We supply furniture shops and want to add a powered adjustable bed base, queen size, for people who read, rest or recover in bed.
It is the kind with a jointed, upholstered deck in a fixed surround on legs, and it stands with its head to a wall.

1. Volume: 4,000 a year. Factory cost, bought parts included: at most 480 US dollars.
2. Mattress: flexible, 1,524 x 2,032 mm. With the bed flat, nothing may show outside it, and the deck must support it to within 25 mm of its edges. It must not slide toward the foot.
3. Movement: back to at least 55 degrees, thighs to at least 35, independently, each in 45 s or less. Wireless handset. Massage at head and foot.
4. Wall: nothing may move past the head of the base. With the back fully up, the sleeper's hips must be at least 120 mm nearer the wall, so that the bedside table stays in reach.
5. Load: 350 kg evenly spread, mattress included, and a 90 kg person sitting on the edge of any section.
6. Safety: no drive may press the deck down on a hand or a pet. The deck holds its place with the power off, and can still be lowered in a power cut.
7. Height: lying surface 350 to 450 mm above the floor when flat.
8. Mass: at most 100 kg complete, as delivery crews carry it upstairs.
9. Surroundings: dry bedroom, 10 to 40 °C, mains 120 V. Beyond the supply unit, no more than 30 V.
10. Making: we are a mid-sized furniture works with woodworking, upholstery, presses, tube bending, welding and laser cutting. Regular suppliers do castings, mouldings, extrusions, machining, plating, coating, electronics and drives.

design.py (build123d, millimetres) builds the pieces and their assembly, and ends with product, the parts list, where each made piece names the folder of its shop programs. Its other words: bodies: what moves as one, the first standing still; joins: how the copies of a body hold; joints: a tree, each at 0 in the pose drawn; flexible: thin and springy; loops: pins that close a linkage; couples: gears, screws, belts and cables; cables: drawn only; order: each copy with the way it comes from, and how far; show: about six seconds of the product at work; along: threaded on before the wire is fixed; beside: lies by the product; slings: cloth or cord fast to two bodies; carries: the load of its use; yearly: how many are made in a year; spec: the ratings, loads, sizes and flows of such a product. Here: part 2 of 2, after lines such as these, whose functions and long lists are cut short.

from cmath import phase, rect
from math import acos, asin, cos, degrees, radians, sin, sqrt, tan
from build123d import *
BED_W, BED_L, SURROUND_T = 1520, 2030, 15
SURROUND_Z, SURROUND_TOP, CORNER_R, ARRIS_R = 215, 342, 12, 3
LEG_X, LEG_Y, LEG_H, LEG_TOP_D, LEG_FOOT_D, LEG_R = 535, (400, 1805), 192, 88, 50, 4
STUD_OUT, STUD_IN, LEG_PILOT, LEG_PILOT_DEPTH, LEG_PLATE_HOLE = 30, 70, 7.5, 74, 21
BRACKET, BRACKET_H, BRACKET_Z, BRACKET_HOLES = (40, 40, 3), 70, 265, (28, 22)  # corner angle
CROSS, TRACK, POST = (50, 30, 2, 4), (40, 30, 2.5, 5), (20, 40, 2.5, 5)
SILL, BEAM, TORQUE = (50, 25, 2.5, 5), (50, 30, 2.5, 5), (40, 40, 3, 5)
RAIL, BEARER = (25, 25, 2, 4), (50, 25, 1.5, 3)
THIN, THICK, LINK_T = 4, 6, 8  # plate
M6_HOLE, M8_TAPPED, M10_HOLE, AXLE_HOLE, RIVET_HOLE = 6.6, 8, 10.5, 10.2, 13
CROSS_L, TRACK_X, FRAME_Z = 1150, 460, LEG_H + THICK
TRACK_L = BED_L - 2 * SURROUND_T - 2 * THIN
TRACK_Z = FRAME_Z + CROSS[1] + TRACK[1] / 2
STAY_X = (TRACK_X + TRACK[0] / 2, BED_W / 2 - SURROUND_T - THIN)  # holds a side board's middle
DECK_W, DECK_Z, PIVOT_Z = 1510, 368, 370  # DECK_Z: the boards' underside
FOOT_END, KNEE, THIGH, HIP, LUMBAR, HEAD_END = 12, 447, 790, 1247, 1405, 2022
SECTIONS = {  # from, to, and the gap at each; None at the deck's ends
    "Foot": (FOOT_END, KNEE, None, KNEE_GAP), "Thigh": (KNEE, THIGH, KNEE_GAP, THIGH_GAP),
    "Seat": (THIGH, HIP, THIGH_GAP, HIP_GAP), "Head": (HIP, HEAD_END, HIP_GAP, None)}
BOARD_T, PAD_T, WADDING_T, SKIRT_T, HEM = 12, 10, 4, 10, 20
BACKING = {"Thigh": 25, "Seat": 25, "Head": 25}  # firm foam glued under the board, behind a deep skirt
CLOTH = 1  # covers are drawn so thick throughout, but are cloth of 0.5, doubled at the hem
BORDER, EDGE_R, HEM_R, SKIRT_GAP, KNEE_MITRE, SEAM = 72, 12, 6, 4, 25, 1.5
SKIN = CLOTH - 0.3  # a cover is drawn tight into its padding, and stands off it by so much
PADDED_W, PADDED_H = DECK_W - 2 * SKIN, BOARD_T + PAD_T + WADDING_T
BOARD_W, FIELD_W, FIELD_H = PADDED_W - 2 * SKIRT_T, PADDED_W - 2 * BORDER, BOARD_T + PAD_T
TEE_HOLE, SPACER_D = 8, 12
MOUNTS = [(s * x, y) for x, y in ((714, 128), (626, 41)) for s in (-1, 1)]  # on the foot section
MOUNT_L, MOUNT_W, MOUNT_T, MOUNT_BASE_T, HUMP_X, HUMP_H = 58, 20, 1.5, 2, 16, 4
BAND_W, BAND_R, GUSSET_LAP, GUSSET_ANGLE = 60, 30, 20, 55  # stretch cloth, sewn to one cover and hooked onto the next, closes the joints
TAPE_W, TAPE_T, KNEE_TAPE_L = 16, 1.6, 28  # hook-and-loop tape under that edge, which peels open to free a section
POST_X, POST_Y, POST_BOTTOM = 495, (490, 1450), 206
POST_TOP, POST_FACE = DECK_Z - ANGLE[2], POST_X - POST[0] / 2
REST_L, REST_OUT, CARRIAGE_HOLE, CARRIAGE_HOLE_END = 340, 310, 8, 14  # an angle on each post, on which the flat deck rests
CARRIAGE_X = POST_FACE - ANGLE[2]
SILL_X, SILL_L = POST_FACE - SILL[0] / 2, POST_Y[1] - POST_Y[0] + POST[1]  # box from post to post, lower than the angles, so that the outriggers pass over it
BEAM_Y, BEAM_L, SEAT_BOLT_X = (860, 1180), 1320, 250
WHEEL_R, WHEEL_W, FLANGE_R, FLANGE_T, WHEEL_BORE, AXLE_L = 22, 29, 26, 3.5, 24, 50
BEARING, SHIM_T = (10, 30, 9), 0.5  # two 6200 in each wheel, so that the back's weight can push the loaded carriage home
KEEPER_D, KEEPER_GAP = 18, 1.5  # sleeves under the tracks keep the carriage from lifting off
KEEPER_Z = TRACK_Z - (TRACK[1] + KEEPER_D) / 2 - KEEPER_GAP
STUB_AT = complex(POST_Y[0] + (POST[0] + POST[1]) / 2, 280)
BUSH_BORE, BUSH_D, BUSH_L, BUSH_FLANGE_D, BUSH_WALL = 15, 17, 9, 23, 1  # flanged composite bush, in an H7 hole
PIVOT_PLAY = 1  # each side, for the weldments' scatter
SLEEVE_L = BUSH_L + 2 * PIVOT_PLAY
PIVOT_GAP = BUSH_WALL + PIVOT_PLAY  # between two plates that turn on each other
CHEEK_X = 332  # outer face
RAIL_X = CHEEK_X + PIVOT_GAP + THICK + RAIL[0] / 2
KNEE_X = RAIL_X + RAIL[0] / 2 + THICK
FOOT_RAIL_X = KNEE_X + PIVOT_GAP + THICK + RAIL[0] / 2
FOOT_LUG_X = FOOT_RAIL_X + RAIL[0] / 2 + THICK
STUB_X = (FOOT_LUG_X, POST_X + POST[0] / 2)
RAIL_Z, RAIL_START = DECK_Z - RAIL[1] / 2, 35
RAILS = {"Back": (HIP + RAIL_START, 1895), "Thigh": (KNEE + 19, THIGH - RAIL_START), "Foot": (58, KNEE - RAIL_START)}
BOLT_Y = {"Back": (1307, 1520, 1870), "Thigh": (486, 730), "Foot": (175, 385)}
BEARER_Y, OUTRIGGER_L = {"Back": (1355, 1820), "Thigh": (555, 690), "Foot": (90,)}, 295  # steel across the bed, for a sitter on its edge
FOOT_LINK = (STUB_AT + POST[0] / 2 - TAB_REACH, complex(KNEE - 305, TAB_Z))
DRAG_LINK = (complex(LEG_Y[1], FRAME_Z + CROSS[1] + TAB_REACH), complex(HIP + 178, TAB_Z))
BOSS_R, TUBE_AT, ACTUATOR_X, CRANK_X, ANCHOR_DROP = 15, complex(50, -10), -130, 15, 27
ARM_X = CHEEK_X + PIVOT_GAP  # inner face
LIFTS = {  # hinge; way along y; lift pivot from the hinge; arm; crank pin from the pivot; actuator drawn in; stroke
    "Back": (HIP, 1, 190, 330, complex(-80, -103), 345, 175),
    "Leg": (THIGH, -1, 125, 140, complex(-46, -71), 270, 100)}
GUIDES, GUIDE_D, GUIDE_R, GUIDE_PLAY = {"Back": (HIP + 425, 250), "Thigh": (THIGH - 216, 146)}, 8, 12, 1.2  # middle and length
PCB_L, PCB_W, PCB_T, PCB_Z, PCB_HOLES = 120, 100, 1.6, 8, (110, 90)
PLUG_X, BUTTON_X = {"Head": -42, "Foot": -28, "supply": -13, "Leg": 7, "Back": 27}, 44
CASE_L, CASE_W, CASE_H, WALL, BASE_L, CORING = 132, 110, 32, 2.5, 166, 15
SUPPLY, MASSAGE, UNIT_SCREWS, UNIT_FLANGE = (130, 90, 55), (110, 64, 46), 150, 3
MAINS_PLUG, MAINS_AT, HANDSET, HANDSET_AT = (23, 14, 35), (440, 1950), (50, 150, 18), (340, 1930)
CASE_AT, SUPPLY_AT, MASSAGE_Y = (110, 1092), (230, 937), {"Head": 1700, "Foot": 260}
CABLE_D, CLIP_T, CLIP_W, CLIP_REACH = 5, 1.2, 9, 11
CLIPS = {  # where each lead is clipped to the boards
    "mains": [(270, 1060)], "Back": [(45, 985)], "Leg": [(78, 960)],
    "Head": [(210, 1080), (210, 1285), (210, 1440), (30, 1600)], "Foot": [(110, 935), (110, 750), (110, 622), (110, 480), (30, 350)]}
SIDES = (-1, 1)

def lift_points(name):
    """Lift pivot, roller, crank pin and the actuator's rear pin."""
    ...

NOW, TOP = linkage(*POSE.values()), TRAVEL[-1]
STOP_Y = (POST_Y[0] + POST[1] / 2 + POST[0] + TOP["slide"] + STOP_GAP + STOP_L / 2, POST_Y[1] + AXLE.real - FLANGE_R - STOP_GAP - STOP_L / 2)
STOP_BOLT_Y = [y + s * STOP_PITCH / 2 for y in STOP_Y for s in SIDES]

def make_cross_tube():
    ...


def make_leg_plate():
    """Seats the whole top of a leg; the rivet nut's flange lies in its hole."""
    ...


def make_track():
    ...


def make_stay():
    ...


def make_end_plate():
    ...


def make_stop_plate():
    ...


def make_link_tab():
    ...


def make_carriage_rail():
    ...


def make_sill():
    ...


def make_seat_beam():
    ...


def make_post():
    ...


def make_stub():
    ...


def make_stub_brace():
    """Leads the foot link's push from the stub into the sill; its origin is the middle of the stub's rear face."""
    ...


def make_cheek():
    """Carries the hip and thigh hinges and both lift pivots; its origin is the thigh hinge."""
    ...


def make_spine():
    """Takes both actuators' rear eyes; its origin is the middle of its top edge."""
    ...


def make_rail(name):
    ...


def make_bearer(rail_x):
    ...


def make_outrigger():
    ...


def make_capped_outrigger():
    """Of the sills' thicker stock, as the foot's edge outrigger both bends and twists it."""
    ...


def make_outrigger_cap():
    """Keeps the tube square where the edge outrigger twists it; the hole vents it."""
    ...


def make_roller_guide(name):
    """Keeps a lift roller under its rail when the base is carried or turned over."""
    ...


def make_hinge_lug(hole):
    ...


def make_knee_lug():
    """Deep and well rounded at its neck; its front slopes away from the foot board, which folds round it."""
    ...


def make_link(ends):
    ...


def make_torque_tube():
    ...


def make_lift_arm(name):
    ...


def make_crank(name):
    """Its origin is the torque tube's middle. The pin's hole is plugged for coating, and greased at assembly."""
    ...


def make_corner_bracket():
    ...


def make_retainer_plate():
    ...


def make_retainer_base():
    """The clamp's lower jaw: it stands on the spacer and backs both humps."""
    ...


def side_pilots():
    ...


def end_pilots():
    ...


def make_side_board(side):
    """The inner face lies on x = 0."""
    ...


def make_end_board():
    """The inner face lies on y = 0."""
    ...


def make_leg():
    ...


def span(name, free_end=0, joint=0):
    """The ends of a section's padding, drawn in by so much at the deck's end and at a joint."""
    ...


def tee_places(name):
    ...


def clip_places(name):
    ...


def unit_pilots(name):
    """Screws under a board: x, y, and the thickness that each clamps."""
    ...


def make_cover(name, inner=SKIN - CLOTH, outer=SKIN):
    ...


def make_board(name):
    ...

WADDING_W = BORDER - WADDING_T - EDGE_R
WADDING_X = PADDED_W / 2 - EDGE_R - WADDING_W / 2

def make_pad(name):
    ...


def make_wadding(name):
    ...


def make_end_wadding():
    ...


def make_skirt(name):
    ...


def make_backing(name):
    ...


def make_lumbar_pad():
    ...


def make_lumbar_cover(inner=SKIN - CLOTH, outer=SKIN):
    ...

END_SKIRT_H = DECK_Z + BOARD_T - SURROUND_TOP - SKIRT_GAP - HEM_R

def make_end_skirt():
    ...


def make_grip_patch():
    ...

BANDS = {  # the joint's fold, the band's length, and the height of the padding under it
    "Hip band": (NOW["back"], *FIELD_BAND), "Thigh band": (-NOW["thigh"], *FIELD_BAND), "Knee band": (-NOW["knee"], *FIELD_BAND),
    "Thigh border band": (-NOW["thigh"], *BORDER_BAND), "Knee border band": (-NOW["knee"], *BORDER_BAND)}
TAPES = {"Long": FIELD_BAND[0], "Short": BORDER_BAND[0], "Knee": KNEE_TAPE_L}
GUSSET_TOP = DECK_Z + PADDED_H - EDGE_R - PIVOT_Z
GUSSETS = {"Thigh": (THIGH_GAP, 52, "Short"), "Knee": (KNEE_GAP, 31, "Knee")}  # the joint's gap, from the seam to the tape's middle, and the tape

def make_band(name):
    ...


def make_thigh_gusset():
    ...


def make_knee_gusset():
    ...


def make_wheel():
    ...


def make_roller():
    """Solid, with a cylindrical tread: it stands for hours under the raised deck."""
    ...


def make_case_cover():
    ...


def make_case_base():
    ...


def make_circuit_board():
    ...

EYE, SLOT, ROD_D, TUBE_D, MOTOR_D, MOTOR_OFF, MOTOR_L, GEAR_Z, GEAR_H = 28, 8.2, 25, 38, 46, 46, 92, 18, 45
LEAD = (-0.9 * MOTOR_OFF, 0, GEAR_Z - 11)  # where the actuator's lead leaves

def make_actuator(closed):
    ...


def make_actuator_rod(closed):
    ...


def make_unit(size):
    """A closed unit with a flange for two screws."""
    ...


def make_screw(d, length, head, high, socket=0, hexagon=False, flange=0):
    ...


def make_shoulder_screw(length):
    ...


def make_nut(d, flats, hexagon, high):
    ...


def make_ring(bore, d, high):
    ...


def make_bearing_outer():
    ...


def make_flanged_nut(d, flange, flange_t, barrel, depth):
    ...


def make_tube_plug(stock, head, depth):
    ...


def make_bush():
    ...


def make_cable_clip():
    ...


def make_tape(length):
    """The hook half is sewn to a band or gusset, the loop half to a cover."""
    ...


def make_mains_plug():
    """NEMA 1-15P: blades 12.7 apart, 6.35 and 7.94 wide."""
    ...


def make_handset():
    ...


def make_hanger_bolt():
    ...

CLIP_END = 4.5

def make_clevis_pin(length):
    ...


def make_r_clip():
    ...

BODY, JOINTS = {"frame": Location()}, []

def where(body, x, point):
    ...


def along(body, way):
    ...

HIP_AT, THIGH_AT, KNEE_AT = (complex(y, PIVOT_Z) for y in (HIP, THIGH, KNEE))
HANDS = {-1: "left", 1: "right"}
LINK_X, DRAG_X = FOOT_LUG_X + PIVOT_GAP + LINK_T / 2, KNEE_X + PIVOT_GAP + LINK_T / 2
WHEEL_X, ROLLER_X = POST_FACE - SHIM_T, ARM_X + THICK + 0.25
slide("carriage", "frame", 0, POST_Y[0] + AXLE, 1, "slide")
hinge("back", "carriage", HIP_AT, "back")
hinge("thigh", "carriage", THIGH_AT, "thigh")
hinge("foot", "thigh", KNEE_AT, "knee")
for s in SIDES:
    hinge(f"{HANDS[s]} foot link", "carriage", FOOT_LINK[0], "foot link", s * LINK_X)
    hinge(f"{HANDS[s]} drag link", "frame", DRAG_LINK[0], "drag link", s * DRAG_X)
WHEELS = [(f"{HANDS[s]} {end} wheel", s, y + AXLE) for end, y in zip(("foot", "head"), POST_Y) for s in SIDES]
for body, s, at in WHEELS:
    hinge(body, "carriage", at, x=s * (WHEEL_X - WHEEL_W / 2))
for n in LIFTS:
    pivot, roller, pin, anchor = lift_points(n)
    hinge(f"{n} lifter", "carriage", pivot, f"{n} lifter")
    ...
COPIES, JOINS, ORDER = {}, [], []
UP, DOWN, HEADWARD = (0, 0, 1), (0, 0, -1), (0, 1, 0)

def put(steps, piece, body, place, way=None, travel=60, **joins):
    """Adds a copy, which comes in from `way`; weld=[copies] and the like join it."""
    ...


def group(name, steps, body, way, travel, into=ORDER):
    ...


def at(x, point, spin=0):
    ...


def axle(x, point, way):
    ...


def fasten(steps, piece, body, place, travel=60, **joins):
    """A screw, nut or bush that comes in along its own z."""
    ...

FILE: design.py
def bush(steps, body, eye, x, point, way):
    """Pressed into an eye that turns beside the face at x."""
    put(steps, "Pivot bush", body, axle(x + way * PIVOT_PLAY, point, way), (-way, 0, 0), 12, press=[eye])

def pivot_bolt(steps, body, x, point, way, bolt="Pivot screw", nut_travel=15):
    """An M10 bolt, at 40 N m, clamps a sleeve on a plate's bare face at x; the bush turns on the sleeve."""
    fasten(steps, "Pivot sleeve", body, axle(x, point, way), 15)
    fasten(steps, bolt, body, axle(x + way * SLEEVE_L, point, way), 35)
    fasten(steps, "Lock nut M10", body, axle(x - way * THICK, point, -way), nut_travel)


def plug(steps, piece, body, bar, place, length, ends=SIDES):
    """Closes the ends of a tube that lies along y at `place`."""
    for end in ends:
        fasten(steps, piece, body, place * Location((0, end * length / 2, 0), (-90 * end, 0, 0)), press=[bar])


def post_axle(steps, s, point):
    """Shoulder screw through a post. Its nut seats on the shoulder, so the tube isn't squeezed."""
    x = POST_X + POST[0] / 2 - AXLE_L
    fasten(steps, "Axle screw", "carriage", axle(s * x, point, s), 70)
    fasten(steps, "Washer M8", "carriage", axle(s * x, point, -s), 14)
    fasten(steps, "Lock nut M8", "carriage", axle(s * (x - 1.6), point, -s), 12)


def under(x, y, z=DECK_Z):
    return Location((x, y, z), (0, 180, 0))


# Fixed frame, MIG welded. Each weldment is coated before anything else is fitted to it
crosses = [put(ORDER, "Cross tube", "frame", at(0, complex(y, FRAME_Z + CROSS[1] / 2), 90), UP if y == LEG_Y[1] else None) for y in LEG_Y]
tracks = {}
for s in SIDES:
    track = tracks[s] = put(ORDER, "Track", "frame", Location((s * TRACK_X, BED_L / 2, TRACK_Z), (0, 90 - 90 * s, 0)), UP, weld=crosses)
    for t in SIDES:
        put(ORDER, "End plate", "frame", at(s * TRACK_X, complex(BED_L / 2 + t * (TRACK_L + THIN) / 2, TRACK_Z), 90), (0, t, 0), weld=[track])
    stay = put(ORDER, "Stay", "frame", at(s * sum(STAY_X) / 2, complex(BED_L / 2, TRACK_Z), 90), (s, 0, 0), weld=[track])
    put(ORDER, "End plate", "frame", Pos(s * (STAY_X[1] + THIN / 2), BED_L / 2, TRACK_Z), (s, 0, 0), weld=[stay])
    put(ORDER, "Link tab", "frame", at(s * (KNEE_X - THICK / 2), DRAG_LINK[0]) * Rot(180, 0, 0), UP, weld=crosses[1:])
    for y, cross in zip(LEG_Y, crosses):
        put(ORDER, "Leg plate", "frame", axle(s * LEG_X, complex(y, LEG_H + THICK / 2), 1), DOWN, weld=[cross])
for s in SIDES:
    for y, cross in zip(LEG_Y, crosses):
        fasten(ORDER, "Rivet nut", "frame", under(s * LEG_X, y, FRAME_Z), crimp=[cross])
        fasten(ORDER, "Cross tube plug", "frame", axle(s * CROSS_L / 2, complex(y, FRAME_Z + CROSS[1] / 2), s) * Rot(0, 0, 90), press=[cross])
        steps = []
        put(steps, "Leg", "frame", Pos(s * LEG_X, y, 0))
        fasten(steps, "Hanger bolt", "frame", Pos(s * LEG_X, y, LEG_H), STUD_IN + 10)
        group(f"leg {len(COPIES['Leg'])}", steps, "frame", DOWN, 40)

# Carriage, MIG welded, with its wheels and the foot links
steps, stubs = [], {}
sill_at = {s: Pos(s * SILL_X, sum(POST_Y) / 2, DECK_Z - BEAM[1] - SILL[1] / 2) for s in SIDES}
beam_at = [at(0, complex(y, DECK_Z - BEAM[1] / 2), 90) for y in BEAM_Y]
sills = {-1: put(steps, "Sill", "carriage", sill_at[-1])}
beams = [put(steps, "Seat beam", "carriage", place, UP, weld=[sills[-1]]) for place in beam_at]
sills[1] = put(steps, "Sill", "carriage", sill_at[1], DOWN, weld=beams)
put(steps, "Spine", "carriage", Pos(ACTUATOR_X, sum(BEAM_Y) / 2, DECK_Z - 4), DOWN, weld=beams)
for s in SIDES:
    put(steps, "Cheek", "carriage", at(s * (CHEEK_X - THICK / 2), THIGH_AT), DOWN, weld=beams)
    posts = [put(steps, "Post", "carriage", Location((s * POST_X, y, (POST_TOP + POST_BOTTOM) / 2), (90, 0, 0)), (s, 0, 0), weld=[sills[s]]) for y in POST_Y]
    for end, y, post in zip(SIDES, POST_Y, posts):
        middle = complex(y + end * (REST_OUT - REST_L / 2), DECK_Z)
        put(steps, "Carriage rail", "carriage", at(s * CARRIAGE_X, middle, 90 - 90 * s) * Rot(0, 90, 0), UP, weld=[post, sills[s]])
    stubs[s] = put(steps, "Stub", "carriage", at(s * sum(STUB_X) / 2, STUB_AT, 90), HEADWARD, weld=posts[:1])  # no seam beside the wheel's flange
    put(steps, "Stub brace", "carriage", at(s * (SILL_X - (SILL[0] + THIN) / 2), STUB_AT + POST[0] / 2), (-s, 0, 0), weld=[stubs[s], sills[s]])
    put(steps, "Link tab", "carriage", at(s * (STUB_X[0] - THICK / 2), FOOT_LINK[0]) * Rot(-90, 0, 0), (-s, 0, 0), weld=[stubs[s]])


def link(into, piece, s, face, ends, way):
    body, steps = f"{HANDS[s]} {piece.lower()}", []
    bar = put(steps, piece, body, at(s * (face + PIVOT_GAP + LINK_T / 2), ends[0]) * Rot(degrees(phase(ends[1] - ends[0])), 0, 0))
    for point in ends:
        bush(steps, body, bar, s * face, point, s)
    group(body, steps, body, way, 30, into)


for beam, place in zip(beams, beam_at):
    plug(steps, "Seat beam plug", "carriage", beam, place, BEAM_L)
for s in SIDES:
    plug(steps, "Sill plug", "carriage", sills[s], sill_at[s], SILL_L)
    fasten(steps, "Stub plug", "carriage", axle(s * STUB_X[1], STUB_AT, s), press=[stubs[s]])
    link(steps, "Foot link", s, FOOT_LUG_X, FOOT_LINK, (0, -1, 0))
    pivot_bolt(steps, "carriage", s * FOOT_LUG_X, FOOT_LINK[0], s, "Link bolt")
for body, s, point in WHEELS:
    place, parts = axle(s * WHEEL_X, point, -s), []
    wheel = put(parts, "Wheel", body, place)
    for seat in (place * Location((0, 0, BEARING[2]), (180, 0, 0)), place * Pos(0, 0, WHEEL_W - BEARING[2])):
        fasten(parts, "Bearing outer", body, seat, 15, press=[wheel])
        parts[-1]["put"].append(put([], "Bearing inner", "carriage", seat))
    put(steps, "Shim", "carriage", axle(s * WHEEL_X, point, s), DOWN)
    group(body, parts, body, DOWN, 100, steps)
    post_axle(steps, s, point)
group("carriage", steps, "carriage", UP, 200)
for s in SIDES:
    for y in POST_Y:
        put(ORDER, "Keeper sleeve", "carriage", axle(s * WHEEL_X, complex(y, KEEPER_Z), -s), DOWN)
        post_axle(ORDER, s, complex(y, KEEPER_Z))
    for y in STOP_Y:
        put(ORDER, "Stop plate", "frame", Pos(s * (TRACK_X + (TRACK[0] + THIN) / 2), y, TRACK_Z), (s, 0, 0))
    for y in STOP_BOLT_Y:
        fasten(ORDER, "Stop bolt", "frame", axle(s * (TRACK_X + TRACK[0] / 2 + THIN), complex(y, TRACK_Z), s))
        wall = TRACK_X + TRACK[0] / 2 - TRACK[2]
        fasten(ORDER, "Stop sleeve", "frame", axle(s * wall, complex(y, TRACK_Z), -s))
        fasten(ORDER, "Lock nut M6", "frame", axle(s * (wall - TRACK[0]), complex(y, TRACK_Z), -s), 15)

# Lifters, MIG welded, and actuators
LEADS = {}
for n, (_, way, *_, closed, stroke) in LIFTS.items():
    pivot, roller, pin, anchor = lift_points(n)
    body, spin, steps = f"{n} lifter", 90 - 90 * way, []
    middle = pivot + complex(way * TUBE_AT.real, TUBE_AT.imag)
    torque, arms = put(steps, "Torque tube", body, at(0, middle, 90)), {}
    for s in SIDES:
        put(steps, f"{n} crank", body, at(ACTUATOR_X + s * (CRANK_X + THIN / 2), middle, spin), (s, 0, 0), 2 * ARM_X, weld=[torque])
    for s in SIDES:
        arms[s] = put(steps, f"{n} lift arm", body, at(s * (ARM_X + THICK / 2), pivot, spin), (s, 0, 0), weld=[torque])
    for s in SIDES:
        bush(steps, body, arms[s], s * CHEEK_X, pivot, s)
    group(body, steps, body, (0, way, 0), 60)
    for s in SIDES:
        pivot_bolt(ORDER, "carriage", s * CHEEK_X, pivot, s)
    aim = at(ACTUATOR_X, anchor) * Rot(degrees(phase(pin - anchor)) - 90, 0, 0) * Rot(0, 0, -90 * way)
    LEADS[n] = aim * Pos(LEAD)
    put(ORDER, f"{n} actuator", f"{n} actuator", aim, DOWN, 120)
    ORDER[-1]["put"].append(put([], f"{n} actuator rod", f"{n} rod", aim))
    for piece, on, y, z, length in (("Rear pin", "carriage", EYE / 2, 0, 35), ("Crank pin", f"{n} rod", CRANK_X + THIN, closed, 45)):
        place = aim * Location((0, y, z), (-90, 0, 0))
        clevis = fasten(ORDER, piece, on, place)
        put(ORDER, "R-clip", on, place * Pos(0, 0, CLIP_END - length), tuple((Rot(*aim.orientation) * Pos(-1, 0, 0)).position), 30, clamp=[clevis])


# Section frames, MIG welded, and their rollers and links
def section_frame(name, on, x, lugs):
    """Two rails, with bearers between them and outriggers beyond; the first of the lugs hangs it on the body `on`."""
    body, steps, eyes, arms = name.lower(), [], {}, []
    rail_at = {s: Pos(s * x, sum(RAILS[name]) / 2, RAIL_Z) for s in SIDES}
    rails = {-1: put(steps, f"{name} rail", body, rail_at[-1])}
    bearers = [put(steps, "Foot bearer" if name == "Foot" else "Bearer", body, at(0, complex(y, RAIL_Z), 90), UP, weld=[rails[-1]]) for y in BEARER_Y[name]]
    rails[1] = put(steps, f"{name} rail", body, rail_at[1], (1, 0, 0), weld=bearers)
    for s in SIDES:
        eyes[s], *_ = [put(steps, piece, body, at(s * (x + side * (RAIL[0] + THICK) / 2), point, spin), (s * side, 0, 0), weld=[rails[s]]) for piece, side, point, spin in lugs]
        for y in BEARER_Y[name]:
            place = at(s * (x + (RAIL[0] + OUTRIGGER_L) / 2), complex(y, RAIL_Z), -90 * s)
            arms.append((put(steps, "Capped outrigger" if name == "Foot" else "Outrigger", body, place, (s, 0, 0), weld=[rails[s]]), place))
        if name in GUIDES:  # welded on last, once the seams in the roller's track are ground flush
            put(steps, f"{name} roller guide", body, Pos(s * x, GUIDES[name][0], DECK_Z - RAIL[1]), DOWN, weld=[rails[s]])
        if name == "Foot":  # one more runs along the edge, outside the carriage, to the knee; the one that carries it has a welded cap for a plug
            carrier, _ = arms.pop()
            put(steps, "Outrigger cap", body, at(s * (x + (RAIL[0] + THIN) / 2 + OUTRIGGER_L), complex(BEARER_Y[name][0], RAIL_Z)), (s, 0, 0), weld=[carrier])
            place = Pos(s * (x + RAIL[0] / 2 + OUTRIGGER_L - BEARER[0] / 2 - THICK), BEARER_Y[name][0] + (BEARER[0] + OUTRIGGER_L) / 2, RAIL_Z)
            arms.append((put(steps, "Outrigger", body, place, HEADWARD, weld=[carrier]), place))
    for arm, place in arms:
        plug(steps, "Outrigger plug", body, arm, place, OUTRIGGER_L, [1])
    face, point = x - RAIL[0] / 2 - THICK - PIVOT_GAP, lugs[0][2]
    for s in SIDES:
        plug(steps, "Rail plug", body, rails[s], rail_at[s], RAILS[name][1] - RAILS[name][0])
        bush(steps, body, eyes[s], s * face, point, s)
    group(f"{body} frame", steps, body, UP, 120)
    for s in SIDES:
        pivot_bolt(ORDER, on, s * face, point, s)


for s in SIDES:
    link(ORDER, "Drag link", s, KNEE_X, DRAG_LINK, (s, 0, 0))
    pivot_bolt(ORDER, "frame", s * KNEE_X, DRAG_LINK[0], s, "Link bolt")
section_frame("Back", "carriage", RAIL_X, [("Hinge lug", -1, HIP_AT, 0), ("Link tab", 1, DRAG_LINK[1], 0)])
section_frame("Thigh", "carriage", RAIL_X, [("Hinge lug", -1, THIGH_AT, 180), ("Knee lug", 1, KNEE_AT, 0)])
section_frame("Foot", "thigh", FOOT_RAIL_X, [("Hinge lug", -1, KNEE_AT, 180), ("Link tab", 1, FOOT_LINK[1], 0)])

for s in SIDES:
    for n in LIFTS:
        roller = lift_points(n)[1]
        put(ORDER, "Roller", f"{n} {HANDS[s]} roller", axle(s * ROLLER_X, roller, s), (s, 0, 0), 30)
        fasten(ORDER, "Roller screw", f"{n} lifter", axle(s * (ARM_X + THICK), roller, s), 36)
        fasten(ORDER, "Jam nut", f"{n} lifter", axle(s * ARM_X, roller, -s), 10)
    pivot_bolt(ORDER, "foot", s * FOOT_LUG_X, FOOT_LINK[1], s, "Link bolt")
    pivot_bolt(ORDER, "back", s * KNEE_X, DRAG_LINK[1], s, "Link bolt", 80)

# The set of covers: every seam is sewn by machine while the cloth is loose, with the tapes open
SECTION_BODY = {"Seat": "carriage", "Head": "back", "Thigh": "thigh", "Foot": "foot"}
steps, deck, SLINGS = [], [], []
covers = {n: put(steps, f"{n} cover", body, Pos(0, SECTIONS[n][0], DECK_Z), UP if steps else None) for n, body in SECTION_BODY.items()}

for joint, point, pair in (("Hip", HIP_AT, ("Seat", "Head")), ("Thigh", THIGH_AT, ("Thigh", "Seat")), ("Knee", KNEE_AT, ("Foot", "Thigh"))):
    lower, upper = (SECTION_BODY[n] for n in pair)
    edge = Pos(0, point.real + (BAND_W - TAPE_W) / 2, DECK_Z + SKIN)
    strips = [(f"{joint} band", lower, at(0, point), UP, "Long", edge * Pos(0, 0, FIELD_H))]
    for s in SIDES if joint in GUSSETS else []:  # the hip's edge is left open
        gap, reach, size = GUSSETS[joint]
        middle = gap + GUSSET_LAP - TAPE_W / 2
        place = at(s * ((DECK_W + CLOTH) / 2 + TAPE_T), point + middle, -s * degrees(asin(TAPE_T / reach))) * Pos(0, -middle, 0)
        strips += [(f"{joint} border band", lower, at(s * WADDING_X, point), UP, "Short", edge * Pos(s * WADDING_X, 0, PADDED_H)),
                   (f"{joint} gusset", upper, place, (s, 0, 0), size, axle(s * DECK_W / 2, point + complex(middle, GUSSET_TOP - 1 - TAPES[size] / 2), s))]
    for piece, body, place, way, size, tape_at in strips:
        tape = put(steps, f"{size} hook-and-loop tape", upper, tape_at, way, sew=[covers[pair[1]]])
        SLINGS.append([put(steps, piece, body, place, way, sew=[covers[pair[0]], tape]), lower, upper])
place, parts = Pos(0, HIP, DECK_Z + FIELD_H + 2 * SKIN), []
foam = put(parts, "Lumbar pad", "back", place)
put(parts, "Lumbar cover", "back", place, UP, glue=[foam], sew=[covers["Head"]])
group("lumbar cushion", parts, "back", UP, 60, steps)
put(steps, "Grip patch", "foot", Pos(0, FOOT_END, DECK_Z + FIELD_H + SKIN), UP, sew=[covers["Foot"]])
group("covers", steps, "carriage", None, 0, deck)

# Each padded board goes into its cover. Hems are glued, and stapled too; tee nuts are "pressed" by their prongs
for n, body in SECTION_BODY.items():
    steps, origin = [], Pos(0, SECTIONS[n][0], DECK_Z)
    board = put(steps, f"{n} board", body, origin)
    for x, y in tee_places(n):
        fasten(steps, "Tee nut", body, origin * Pos(x, y, BOARD_T), 15, press=[board])
    for x, y in MOUNTS if n == "Foot" else []:
        fasten(steps, "Tee nut", body, origin * under(x, y, 0), 15, press=[board])
    for s in SIDES:
        skirt = put(steps, f"{n} skirt", body, origin * Pos(s * (BOARD_W + SKIRT_T) / 2, 0, 0), (s, 0, 0), glue=[board])
        if n in BACKING:
            put(steps, f"{n} backing", body, origin * Pos(s * (BOARD_W - BACKING[n]) / 2, 0, 0), DOWN, glue=[board, skirt])
    pads = [put(steps, f"{n} pad", body, origin * place, UP, glue=[board]) for place in [under(0, 0, FIELD_H)] * (n == "Foot") + [Pos(0, 0, BOARD_T)]]
    end = {"Foot": 0, "Head": 1}.get(n)
    for s, pad in zip(SIDES, (pads[0], pads[-1])):
        put(steps, f"{n} wadding", body, origin * Pos(s * WADDING_X, 0, FIELD_H), UP, glue=[pad])
        if end is not None:
            put(steps, "End wadding", body, origin * at(0, complex(span(n, EDGE_R + WADDING_W / 2)[end], FIELD_H), 90 - 90 * s), UP, glue=[pad])
    if end is not None:
        put(steps, "End skirt", body, origin * Pos(0, span(n, SKIRT_T / 2)[end], BOARD_T - END_SKIRT_H / 2), DOWN, glue=[board])
    for x, y in MOUNTS if n == "Foot" else []:
        fasten(steps, "Spacer", body, origin * Pos(x, y, BOARD_T), 20)
    group(f"padded {n.lower()} board", steps, body, DOWN, 150, deck)
    JOINS.extend([covers[n], other, "glue"] for other in (board, *pads))
    if n == "Foot":
        for k, (x, y) in enumerate(MOUNTS):
            mount = origin * Location((x, y, PADDED_H + SKIN), (0, 0, 90 * (k // 2)))
            fasten(deck, "Retainer base", body, mount)
            fasten(deck, "Retainer plate", body, mount * Pos(0, 0, MOUNT_BASE_T))
            fasten(deck, "Retainer screw", body, mount * Pos(0, 0, MOUNT_BASE_T + MOUNT_T))
    if n in MASSAGE_Y:
        fasten(deck, "Massage unit", body, under(0, MASSAGE_Y[n]))
    if n == "Seat":
        case, parts = under(*CASE_AT), []
        put(parts, "Case cover", body, case * Pos(0, 0, WALL))
        put(parts, "Circuit board", body, case * Pos(0, 0, PCB_Z), UP)
        put(parts, "Case base", body, case, UP)
        for place in GridLocations(*PCB_HOLES, 2, 2):
            fasten(parts, "Case screw", body, case * place * under(0, 0, PCB_Z - WALL))
        group("control box", parts, body, DOWN, 60, deck)
        fasten(deck, "Power supply", body, under(*SUPPLY_AT))
    for x, y in clip_places(n):
        fasten(deck, "Cable clip", body, origin * Location((x, y, 0), (180, 0, 0)))
    for x, y, t in unit_pilots(n):
        fasten(deck, "Board screw", body, origin * under(x, y, -t))
group("deck", deck, "carriage", UP, 160)
for n, body in SECTION_BODY.items():
    for x, y in tee_places(n):
        fasten(ORDER, "Seat bolt" if n == "Seat" else "Deck bolt", body, under(x, SECTIONS[n][0] + y, DECK_Z - (BEAM if n == "Seat" else RAIL)[1]))

# Surround
for t in SIDES:
    end = Location((0, BED_L / 2, 0), (0, 0, 90 + 90 * t)) * Pos(0, SURROUND_T - BED_L / 2, 0)
    put(ORDER, "End board", "frame", end * Pos(0, 0, SURROUND_Z), (0, t, 0))
    for s in SIDES:
        put(ORDER, "Corner bracket", "frame", end * Location((s * (BED_W / 2 - SURROUND_T), 0, BRACKET_Z), (0, 0, 45 + 45 * s)), DOWN, 100)
    for k, (x, z) in enumerate(end_pilots()):
        fasten(ORDER, "Board screw", "frame", end * Location((x, BRACKET[2] if k < 4 else THIN, z), (-90, 0, 0)), 20)
for s in SIDES:
    x = s * (BED_W / 2 - SURROUND_T)
    put(ORDER, f"{HANDS[s].title()} board", "frame", Pos(x, 0, SURROUND_Z), (s, 0, 0))
    for k, (y, z) in enumerate(side_pilots()):
        fasten(ORDER, "Board screw", "frame", axle(x - s * (BRACKET[2] if k < 4 else THIN), complex(y, z), -s), 20)
put(ORDER, "Mains plug", "frame", Location((*MAINS_AT, MAINS_PLUG[1] / 2), (90, 0, 0)), HEADWARD)
put(ORDER, "Handset", "frame", Pos(*HANDSET_AT), HEADWARD)


def copies(name, piece):
    return [BODY[body] * place * piece for body, place in COPIES[name]]


if __name__ == "__main__":
    assembly = Compound(children=[
        *copies("Cross tube", make_cross_tube()),  # Cross tube
        *copies("Leg plate", make_leg_plate()),  # Leg plate
        *copies("Track", make_track()),  # Track
        *copies("Stay", make_stay()),  # Stay
        *copies("End plate", make_end_plate()),  # End plate
        *copies("Stop plate", make_stop_plate()),  # Stop plate
        *copies("Link tab", make_link_tab()),  # Link tab
        *copies("Carriage rail", make_carriage_rail()),  # Carriage rail
        *copies("Sill", make_sill()),  # Sill
        *copies("Seat beam", make_seat_beam()),  # Seat beam
        *copies("Post", make_post()),  # Post
        *copies("Stub", make_stub()),  # Stub
        *copies("Stub brace", make_stub_brace()),  # Stub brace
        *copies("Cheek", make_cheek()),  # Cheek
        *copies("Spine", make_spine()),  # Spine
        *copies("Torque tube", make_torque_tube()),  # Torque tube
        *copies("Corner bracket", make_corner_bracket()),  # Corner bracket
        *copies("Retainer plate", make_retainer_plate()),  # Retainer plate
        *copies("Retainer base", make_retainer_base()),  # Retainer base
        *copies("End board", make_end_board()),  # End board
        *copies("Leg", make_leg()),  # Leg
        *copies("End wadding", make_end_wadding()),  # End wadding
        *copies("End skirt", make_end_skirt()),  # End skirt
        *copies("Grip patch", make_grip_patch()),  # Grip patch
        *copies("Hip band", make_band("Hip band")),  # Hip band
        *copies("Thigh band", make_band("Thigh band")),  # Thigh band
        *copies("Knee band", make_band("Knee band")),  # Knee band
        *copies("Thigh border band", make_band("Thigh border band")),  # Thigh border band
        *copies("Knee border band", make_band("Knee border band")),  # Knee border band
        *copies("Thigh gusset", make_thigh_gusset()),  # Thigh gusset
        *copies("Knee gusset", make_knee_gusset()),  # Knee gusset
        *copies("Case cover", make_case_cover()),  # Case cover
        *copies("Case base", make_case_base()),  # Case base
        *copies("Circuit board", make_circuit_board()),  # Circuit board
        *copies("Hanger bolt", make_hanger_bolt()),  # Hanger bolt
        *copies("Back rail", make_rail("Back")),  # Back rail
        *copies("Thigh rail", make_rail("Thigh")),  # Thigh rail
        *copies("Foot rail", make_rail("Foot")),  # Foot rail
        *copies("Bearer", make_bearer(RAIL_X)),  # Bearer
        *copies("Foot bearer", make_bearer(FOOT_RAIL_X)),  # Foot bearer
        *copies("Outrigger", make_outrigger()),  # Outrigger
        *copies("Capped outrigger", make_capped_outrigger()),  # Capped outrigger
        *copies("Outrigger cap", make_outrigger_cap()),  # Outrigger cap
        *copies("Back roller guide", make_roller_guide("Back")),  # Back roller guide
        *copies("Thigh roller guide", make_roller_guide("Thigh")),  # Thigh roller guide
        *copies("Hinge lug", make_hinge_lug(BUSH_D)),  # Hinge lug
        *copies("Knee lug", make_knee_lug()),  # Knee lug
        *copies("Foot link", make_link(FOOT_LINK)),  # Foot link
        *copies("Drag link", make_link(DRAG_LINK)),  # Drag link
        *copies("Back lift arm", make_lift_arm("Back")),  # Back lift arm
        *copies("Back crank", make_crank("Back")),  # Back crank
        *copies("Back actuator", make_actuator(LIFTS["Back"][5])),  # Back actuator
        *copies("Back actuator rod", make_actuator_rod(LIFTS["Back"][5])),  # Back actuator rod
        *copies("Leg lift arm", make_lift_arm("Leg")),  # Leg lift arm
        *copies("Leg crank", make_crank("Leg")),  # Leg crank
        *copies("Leg actuator", make_actuator(LIFTS["Leg"][5])),  # Leg actuator
        *copies("Leg actuator rod", make_actuator_rod(LIFTS["Leg"][5])),  # Leg actuator rod
        *copies("Left board", make_side_board(-1)),  # Left board
        *copies("Right board", make_side_board(1)),  # Right board
        *copies("Foot board", make_board("Foot")),  # Foot board
        *copies("Thigh board", make_board("Thigh")),  # Thigh board
        *copies("Seat board", make_board("Seat")),  # Seat board
        *copies("Head board", make_board("Head")),  # Head board
        *copies("Foot pad", make_pad("Foot")),  # Foot pad
        *copies("Thigh pad", make_pad("Thigh")),  # Thigh pad
        *copies("Seat pad", make_pad("Seat")),  # Seat pad
        *copies("Lumbar pad", make_lumbar_pad()),  # Lumbar pad
        *copies("Head pad", make_pad("Head")),  # Head pad
        *copies("Foot wadding", make_wadding("Foot")),  # Foot wadding
        *copies("Thigh wadding", make_wadding("Thigh")),  # Thigh wadding
        *copies("Seat wadding", make_wadding("Seat")),  # Seat wadding
        *copies("Head wadding", make_wadding("Head")),  # Head wadding
        *copies("Foot skirt", make_skirt("Foot")),  # Foot skirt
        *copies("Thigh skirt", make_skirt("Thigh")),  # Thigh skirt
        *copies("Seat skirt", make_skirt("Seat")),  # Seat skirt
        *copies("Head skirt", make_skirt("Head")),  # Head skirt
        *copies("Thigh backing", make_backing("Thigh")),  # Thigh backing
        *copies("Seat backing", make_backing("Seat")),  # Seat backing
        *copies("Head backing", make_backing("Head")),  # Head backing
        *copies("Foot cover", make_cover("Foot")),  # Foot cover
        *copies("Thigh cover", make_cover("Thigh")),  # Thigh cover
        *copies("Seat cover", make_cover("Seat")),  # Seat cover
        *copies("Lumbar cover", make_lumbar_cover()),  # Lumbar cover
        *copies("Head cover", make_cover("Head")),  # Head cover
        *copies("Wheel", make_wheel()),  # Wheel
        *copies("Bearing outer", make_bearing_outer()),  # Bearing outer
        *copies("Bearing inner", make_ring(BEARING[0], 16.4, BEARING[2])),  # Bearing inner
        *copies("Shim", make_ring(10.05, 16, SHIM_T)),  # Shim
        *copies("Roller", make_roller()),  # Roller
        *copies("Pivot bush", make_bush()),  # Pivot bush
        *copies("Massage unit", make_unit(MASSAGE)),  # Massage unit
        *copies("Power supply", make_unit(SUPPLY)),  # Power supply
        *copies("Mains plug", make_mains_plug()),  # Mains plug
        *copies("Handset", make_handset()),  # Handset
        *copies("Cross tube plug", make_tube_plug(CROSS, 5, 17)),  # Cross tube plug
        *copies("Stub plug", make_tube_plug(POST, 4, 14)),  # Stub plug
        *copies("Rail plug", make_tube_plug(RAIL, 4, 13)),  # Rail plug
        *copies("Sill plug", make_tube_plug(SILL, 4, 14)),  # Sill plug
        *copies("Seat beam plug", make_tube_plug(BEAM, 5, 17)),  # Seat beam plug
        *copies("Outrigger plug", make_tube_plug(BEARER, 4, 14)),  # Outrigger plug
        *copies("Pivot screw", make_screw(10, 30, 17.5, 5.5, 6)),  # Pivot screw
        *copies("Link bolt", make_screw(10, 30, 15, 9.2, hexagon=True, flange=22.3)),  # Link bolt
        *copies("Pivot sleeve", make_ring(M10_HOLE, BUSH_BORE - 0.04, SLEEVE_L)),  # Pivot sleeve
        *copies("Roller screw", make_shoulder_screw(20)),  # Roller screw
        *copies("Axle screw", make_shoulder_screw(AXLE_L)),  # Axle screw
        *copies("Rear pin", make_clevis_pin(35)),  # Rear pin
        *copies("Crank pin", make_clevis_pin(45)),  # Crank pin
        *copies("R-clip", make_r_clip()),  # R-clip
        *copies("Tee nut", make_flanged_nut(6, 19, 1.3, 7.7, 10.7)),  # Tee nut
        *copies("Rivet nut", make_flanged_nut(10, 19, 2, 12.9, 20)),  # Rivet nut
        *copies("Spacer", make_ring(6.4, SPACER_D, PAD_T + WADDING_T)),  # Spacer
        *copies("Keeper sleeve", make_ring(M10_HOLE, KEEPER_D, WHEEL_W)),  # Keeper sleeve
        *copies("Stop sleeve", make_ring(6.4, 10, TRACK[0])),  # Stop sleeve
        *copies("Cable clip", make_cable_clip()),  # Cable clip
        *copies("Long hook-and-loop tape", make_tape(TAPES["Long"])),  # Long hook-and-loop tape
        *copies("Short hook-and-loop tape", make_tape(TAPES["Short"])),  # Short hook-and-loop tape

        *copies("Knee hook-and-loop tape", make_tape(TAPES["Knee"])),  # Knee hook-and-loop tape
        *copies("Stop bolt", make_screw(6, 55, 10, 4, hexagon=True)),  # Stop bolt
        *copies("Lock nut M10", make_nut(10, 16, 8.4, 11.4)),  # Lock nut M10
        *copies("Lock nut M8", make_nut(8, 13, 6.8, 9.2)),  # Lock nut M8
        *copies("Lock nut M6", make_nut(6, 10, 5.2, 7)),  # Lock nut M6
        *copies("Jam nut", make_nut(8, 13, 6.8, 6.8)),  # Jam nut
        *copies("Washer M8", make_ring(8.4, 16, 1.6)),  # Washer M8
        *copies("Deck bolt", make_screw(6, 35, 10, 6, hexagon=True, flange=14.2)),  # Deck bolt
        *copies("Seat bolt", make_screw(6, 40, 10, 6, hexagon=True, flange=14.2)),  # Seat bolt
        *copies("Retainer screw", make_screw(6, 30, 10.5, 3.3, 4)),  # Retainer screw
        *copies("Board screw", make_screw(4.2, 13, 8, 3.5)),  # Board screw
        *copies("Case screw", make_screw(2.9, 13, 5.5, 2.4)),  # Case screw
    ])


def made(material, finish, *names):
    return {n: {"folder": n.lower().replace(" ", "_"), "material": material, "finish": finish} for n in names}

def bought(name, material, finish, grams, *threads):
    return {"bought": name, "material": material, "finish": finish, "grams": grams,
            "threads": [{"male": male, "d": d, "pitch": pitch, "from": [0, 0, a], "to": [0, 0, b]} for male, d, pitch, a, b in threads]}


def actuator(name):
    return f"bed lift actuator 24 V 4 A, 6000 N, 5 mm/s, stroke {LIFTS[name][6]}, self-locking, push-only, with end switches"


def shoulder_screw(length, grams):
    return bought(f"shoulder screw 10 x {length}, M8, ISO 7379, 12.9", "alloy steel 12.9", "blackened steel", grams, (True, 8, 1.25, -2.8, -13))


def flange_bolt(d, pitch, length, grams):
    return bought(f"hex flange bolt M{d} x {length}, class 8.8, zinc plated, DIN 6921", "steel, class 8.8", "zinc steel", grams, (True, d, pitch, -2 * pitch, -length))


def cable(*through):
    return {"d": CABLE_D, "finish": "black rubber", "through": list(through)}


def via(body, x, y, z, way):
    return [body, where(body, x, complex(y, z)), along(body, way)]


def socket(plug):
    # A two-core lead ends in a keyed, latching plug on the circuit board, and is drawn without it
    return ["carriage", list((BODY["carriage"] * under(*CASE_AT) * Pos(PLUG_X[plug], -PCB_W / 2, PCB_Z + PCB_T + 4)).position), [0, -1, 0]]


def clipped(name, way):
    return [via(body, x, y, DECK_Z - CLIP_T - CABLE_D / 2, way) for x, y in CLIPS[name] for n, body in SECTION_BODY.items() if SECTIONS[n][0] < y < SECTIONS[n][1]]


def dip(body, x, y, stock, way):
    """Under a tube that lies across the lead."""
    return [via(body, x, y + way * edge * stock[0] / 2, DECK_Z - stock[1] - CABLE_D, (0, way, 0)) for edge in SIDES]


def massage_lead(name, beam, body, rows, way):
    """It dips under a seat beam and the bearers on its way, and hangs slack over each hinge."""
    first, *others = clipped(name, (0, way, 0))
    x = CLIPS[name][0][0]
    dips = [point for clip, y in zip(others, rows) for point in (clip, *dip(body, x, y, BEARER, way))]
    return cable(socket(name), first, *dip("carriage", x, beam, BEAM, way), *dips, *others[len(rows):],
                 via(SECTION_BODY[name], CLIPS[name][-1][0], MASSAGE_Y[name] - way * MASSAGE[1] / 2, DECK_Z - 12, (0, way, 0)))


def each(*kinds):
    return [f"{n} {kind}" for kind in kinds for n in SECTIONS]


BLACK, GREY_CLOTH = "#15171d paint", "#8d9094 fabric"
product = {
    "name": "Powered adjustable bed base, queen",
    "yearly": 4000,
    "pieces": {
        **made("structural steel S355", BLACK, "Cross tube", "Track", "Carriage rail", "Seat beam", "Post", "Stub", "Torque tube", "Back rail", "Thigh rail", "Foot rail",
               "Bearer", "Foot bearer", "Outrigger", "Capped outrigger", "Stay", "Sill", "Cheek", "Spine", "Back lift arm", "Leg lift arm", "Back crank", "Leg crank", "Hinge lug", "Knee lug", "Link tab",
               "Stub brace", "Outrigger cap"),
        **made("mild steel S235", BLACK, "Leg plate", "End plate", "Stop plate", "Foot link", "Drag link", "Corner bracket", "Back roller guide", "Thigh roller guide"),
        **made("steel DC01", "zinc steel", "Retainer plate", "Retainer base"),
        **made("acetal (POM)", "black plastic", "Wheel", "Roller"),
        **made("ABS V0", "black plastic", "Case cover", "Case base"),
        **made("FR4", "green plastic", "Circuit board"),
        **made("beech", "#1c222c paint", "Leg"),
        **made("plywood", "#5f5d68 oak", "End board", "Left board", "Right board"),  # the face is a stained oak veneer
        **made("plywood", "#1c1d21 plywood", *each("board")),
        **made("foam", "grey foam", *each("pad", "wadding", "skirt"), *(f"{n} backing" for n in BACKING), "End wadding", "End skirt", "Lumbar pad"),
        **made("fabric", GREY_CLOTH, *each("cover"), "Lumbar cover", *BANDS, "Thigh gusset", "Knee gusset"),
        **made("fabric", "#98a2af fabric", "Grip patch", "Knee band"),
        "Back actuator": bought(actuator("Back"), "aluminium and zinc", "black paint", 1480),
        "Back actuator rod": bought(actuator("Back"), "stainless steel", "chrome", 610),
        "Leg actuator": bought(actuator("Leg"), "aluminium and zinc", "black paint", 1344),
        "Leg actuator rod": bought(actuator("Leg"), "stainless steel", "chrome", 476),
        "Massage unit": bought("vibration motor 24 V 6 W, cushioned in a flanged housing", "ABS", "black plastic", 450),
        "Power supply": bought("sealed class II power supply 100-240 V to 24 V 240 W, 2 min in 20, with fuse and battery back-up", "ABS V0", "black plastic", 900),
        "Mains plug": bought("mains lead with moulded two-blade plug, 125 V 10 A", "pvc", "black plastic", 11.5),
        "Handset": bought("Bluetooth remote for adjustable beds, eight keys, sold complete", "ABS", "black plastic", 110),
        "Cross tube plug": bought("ribbed end plug for 50 x 30 tube", "polyethylene", "black plastic", 9.5),  # plugs press by their ribs, drawn as fitted
        "Stub plug": bought("ribbed end plug for 40 x 20 tube", "polyethylene", "black plastic", 5.2),
        "Rail plug": bought("ribbed end plug for 25 x 25 tube", "polyethylene", "black plastic", 3.7),
        "Sill plug": bought("ribbed end plug for 50 x 25 x 2.5 tube", "polyethylene", "black plastic", 7.5),
        "Seat beam plug": bought("ribbed end plug for 50 x 30 x 2.5 tube", "polyethylene", "black plastic", 10),
        "Outrigger plug": bought("ribbed end plug for 50 x 25 x 1.5 tube", "polyethylene", "black plastic", 7),
        "Roller screw": shoulder_screw(20, 26.6), "Axle screw": shoulder_screw(AXLE_L, 45),
        "Link bolt": flange_bolt(10, 1.5, 30, 32.6), "Deck bolt": flange_bolt(6, 1, 35, 10.5), "Seat bolt": flange_bolt(6, 1, 40, 11.5),  # M6 at 3 N m, which the tubes' walls bear; with a locking patch, as the boards shake
        "Pivot bush": bought("steel-backed PTFE flanged bush 15 x 17 x 9, sold oversize for H7", "mild steel strip with sintered bronze and PTFE lining", "tin-plated steel", 4.8),
        "Pivot sleeve": bought("hardened and ground sleeve 10.5 x 15 f7 x 11", "bearing steel 100Cr6", "polished steel", 7.7),
        "Bearing outer": {"bought": "BEARING 6200"}, "Bearing inner": {"bought": "BEARING 6200"},
        "Shim": bought("shim ring 10 x 16 x 0.5, steel, DIN 988", "steel", "steel", 0.5),
        "Stop sleeve": bought("steel spacer 6.4 x 10 x 40", "zinc steel", "zinc steel", 14.6),
        "Keeper sleeve": bought("nylon spacer 10.5 x 18 x 29", "PA6", "black plastic", 5.5),
        "Cable clip": bought("nylon screw-down clip for 5 mm cable", "PA6", "black plastic", 0.5),
        **{f"{n} hook-and-loop tape": bought(f"low-profile sew-on hook-and-loop tape {TAPE_W} mm, both halves, cut to {length:.0f}", "fabric", GREY_CLOTH, round(length / 100, 1))
           for n, length in TAPES.items()},
        "Rear pin": bought("clevis pin ISO2341 B 10 x 35, 3.2 mm cross hole, zinc-plated", "free-cutting steel", "zinc steel", 29),
        "Crank pin": bought("clevis pin ISO2341 B 10 x 45, 3.2 mm cross hole, zinc-plated", "free-cutting steel", "zinc steel", 35),
        "R-clip": {**bought("R-clip 2.5 mm, for 9 to 13 mm pin, DIN11024, zinc-plated", "spring steel", "zinc steel", 4.1), "flexible": True},
        "Tee nut": bought("tee nut M6 x 12, four prongs, steel", "mild steel", "zinc steel", 4.4, (False, 6, 1, -10.7, 1.3)),
        "Rivet nut": bought("blind rivet nut M10, flat head, sheet 1-3.5, steel", "zinc steel", "zinc steel", 10.7, (False, 10, 1.5, -10, -20)),
        "Hanger bolt": bought("leg stud M10 x 100 with a wood thread", "zinc steel", "zinc steel", 38, (True, 10, 1.5, 0, STUD_OUT), (True, 10, -4.5, 0, -STUD_IN)),
        "Spacer": bought("nylon spacer 6.4 x 12 x 14", "PA6", "white plastic", 1.3),
        "Pivot screw": {"bought": "ISO7380 M10x30"}, "Stop bolt": {"bought": "ISO4017 M6x55"}, "Washer M8": {"bought": "ISO7089 M8"},
        "Lock nut M10": {"bought": "ISO7040 M10"}, "Lock nut M8": {"bought": "ISO7040 M8"}, "Lock nut M6": {"bought": "ISO7040 M6"}, "Jam nut": {"bought": "ISO4032 M8"},
        "Retainer screw": {"bought": "ISO7380 M6x30"}, "Board screw": {"bought": "TAPPING 4.2x13"}, "Case screw": {"bought": "TAPPING 2.9x13"}},
    "bodies": {body: [f"{piece}-{k + 1}" for piece, places in COPIES.items() for k, (on, _) in enumerate(places) if on == body] for body in BODY},
    "joins": JOINS,
    "joints": JOINTS,
    "loops": [{"between": [f"{n} rod", f"{n} lifter"], "at": where(f"{n} lifter", ACTUATOR_X, lift_points(n)[2]), "axis": [1, 0, 0]} for n in LIFTS]
    + [{"between": [f"{HANDS[s]} foot link", "foot"], "at": where("foot", s * LINK_X, FOOT_LINK[1]), "axis": [1, 0, 0]} for s in SIDES]
    + [{"between": [f"{HANDS[s]} drag link", "back"], "at": where("back", s * DRAG_X, DRAG_LINK[1]), "axis": [1, 0, 0]} for s in SIDES]
    + [{"type": "slot", "between": [body, f"{n} {HANDS[s]} roller"], "at": where(f"{n} lifter", s * RAIL_X, lift_points(n)[1]), "axis": [1, 0, 0], "along": along(body, HEADWARD)}
       for n, body in (("Back", "back"), ("Leg", "thigh")) for s in SIDES],
    "couples": [{"follows": body, "drive": "carriage", "between": [f"Wheel-{k + 1}", tracks[s]], "friction": True, "ratio": -degrees(1 / WHEEL_R)} for k, (body, s, _) in enumerate(WHEELS)],
    "cables": [cable(via("carriage", CLIPS["mains"][0][0], SUPPLY_AT[1] + SUPPLY[1] / 2, DECK_Z - 14, HEADWARD), *clipped("mains", HEADWARD),
                     *dip("carriage", CLIPS["mains"][0][0], BEAM_Y[1], BEAM, 1), via("frame", 320, 1480, 120, (0.2, 1, -1)),
                     via("frame", MAINS_AT[0], LEG_Y[1], 3, HEADWARD), via("frame", MAINS_AT[0], MAINS_AT[1] - MAINS_PLUG[2], MAINS_PLUG[1] / 2, HEADWARD)),
               cable(socket("supply"), via("carriage", SUPPLY_AT[0] - SUPPLY[0] / 3, SUPPLY_AT[1] + SUPPLY[1] / 2, DECK_Z - 14, (0, -1, 0))),
               *(cable(socket(n), *clipped(n, (0, -1, 0)), via("carriage", ACTUATOR_X + 90, y, DECK_Z - 70, (-1, 0.5, -0.5)),
                       [f"{n} actuator", list((BODY[f"{n} actuator"] * LEADS[n]).position), along(f"{n} actuator", (0, LIFTS[n][1], 0))]) for n, y in (("Back", 975), ("Leg", 950))),
               massage_lead("Head", BEAM_Y[1], "back", BEARER_Y["Back"][:1], 1), massage_lead("Foot", BEAM_Y[0], "thigh", BEARER_Y["Thigh"][::-1], -1)],
    "carries": [{"on": ["Head board-1"], "newtons": 1700}, {"on": ["Seat board-1"], "newtons": 950}, {"on": ["Thigh board-1", "Foot board-1"], "newtons": 1140}],
    "spec": {"size": [BED_W, BED_L, None], "volts": 24, "watts": 240,  # work: the rated load's moments at full lift, where the leverage is least
             "work": [{"drive": "Back rod", "by": "motor", "out": "back", "travel": 60, "newtons": 350000, "rated": 6000},
                      {"drive": "Leg rod", "by": "motor", "out": "thigh", "travel": 42, "newtons": 300000, "rated": 6000}],
             "loads": [{"on": f"{n} board-1", "newtons": 1000, "way": list(DOWN), "at": where(SECTION_BODY[n], WADDING_X - BORDER / 2, complex(y, DECK_Z + BOARD_T))}
                       for n, y in (("Head", LUMBAR), ("Thigh", BEARER_Y["Thigh"][0]), ("Thigh", BOLT_Y["Thigh"][1]), ("Foot", BOLT_Y["Foot"][0]))]},  # a sitter on the edge
    "slings": SLINGS,
    "beside": ["Handset-1"],
    "order": ORDER,
    "show": [{"move": {"Back rod": TOP["Back rod"] - NOW["Back rod"] - 1, "Leg rod": TOP["Leg rod"] - NOW["Leg rod"] - 1}, "seconds": 2},
             {"move": {"Back rod": 0.1 - NOW["Back rod"], "Leg rod": 0.1 - NOW["Leg rod"]}, "seconds": 3},
             {"move": {"Back rod": 0, "Leg rod": 0}, "seconds": 1.5}],
}
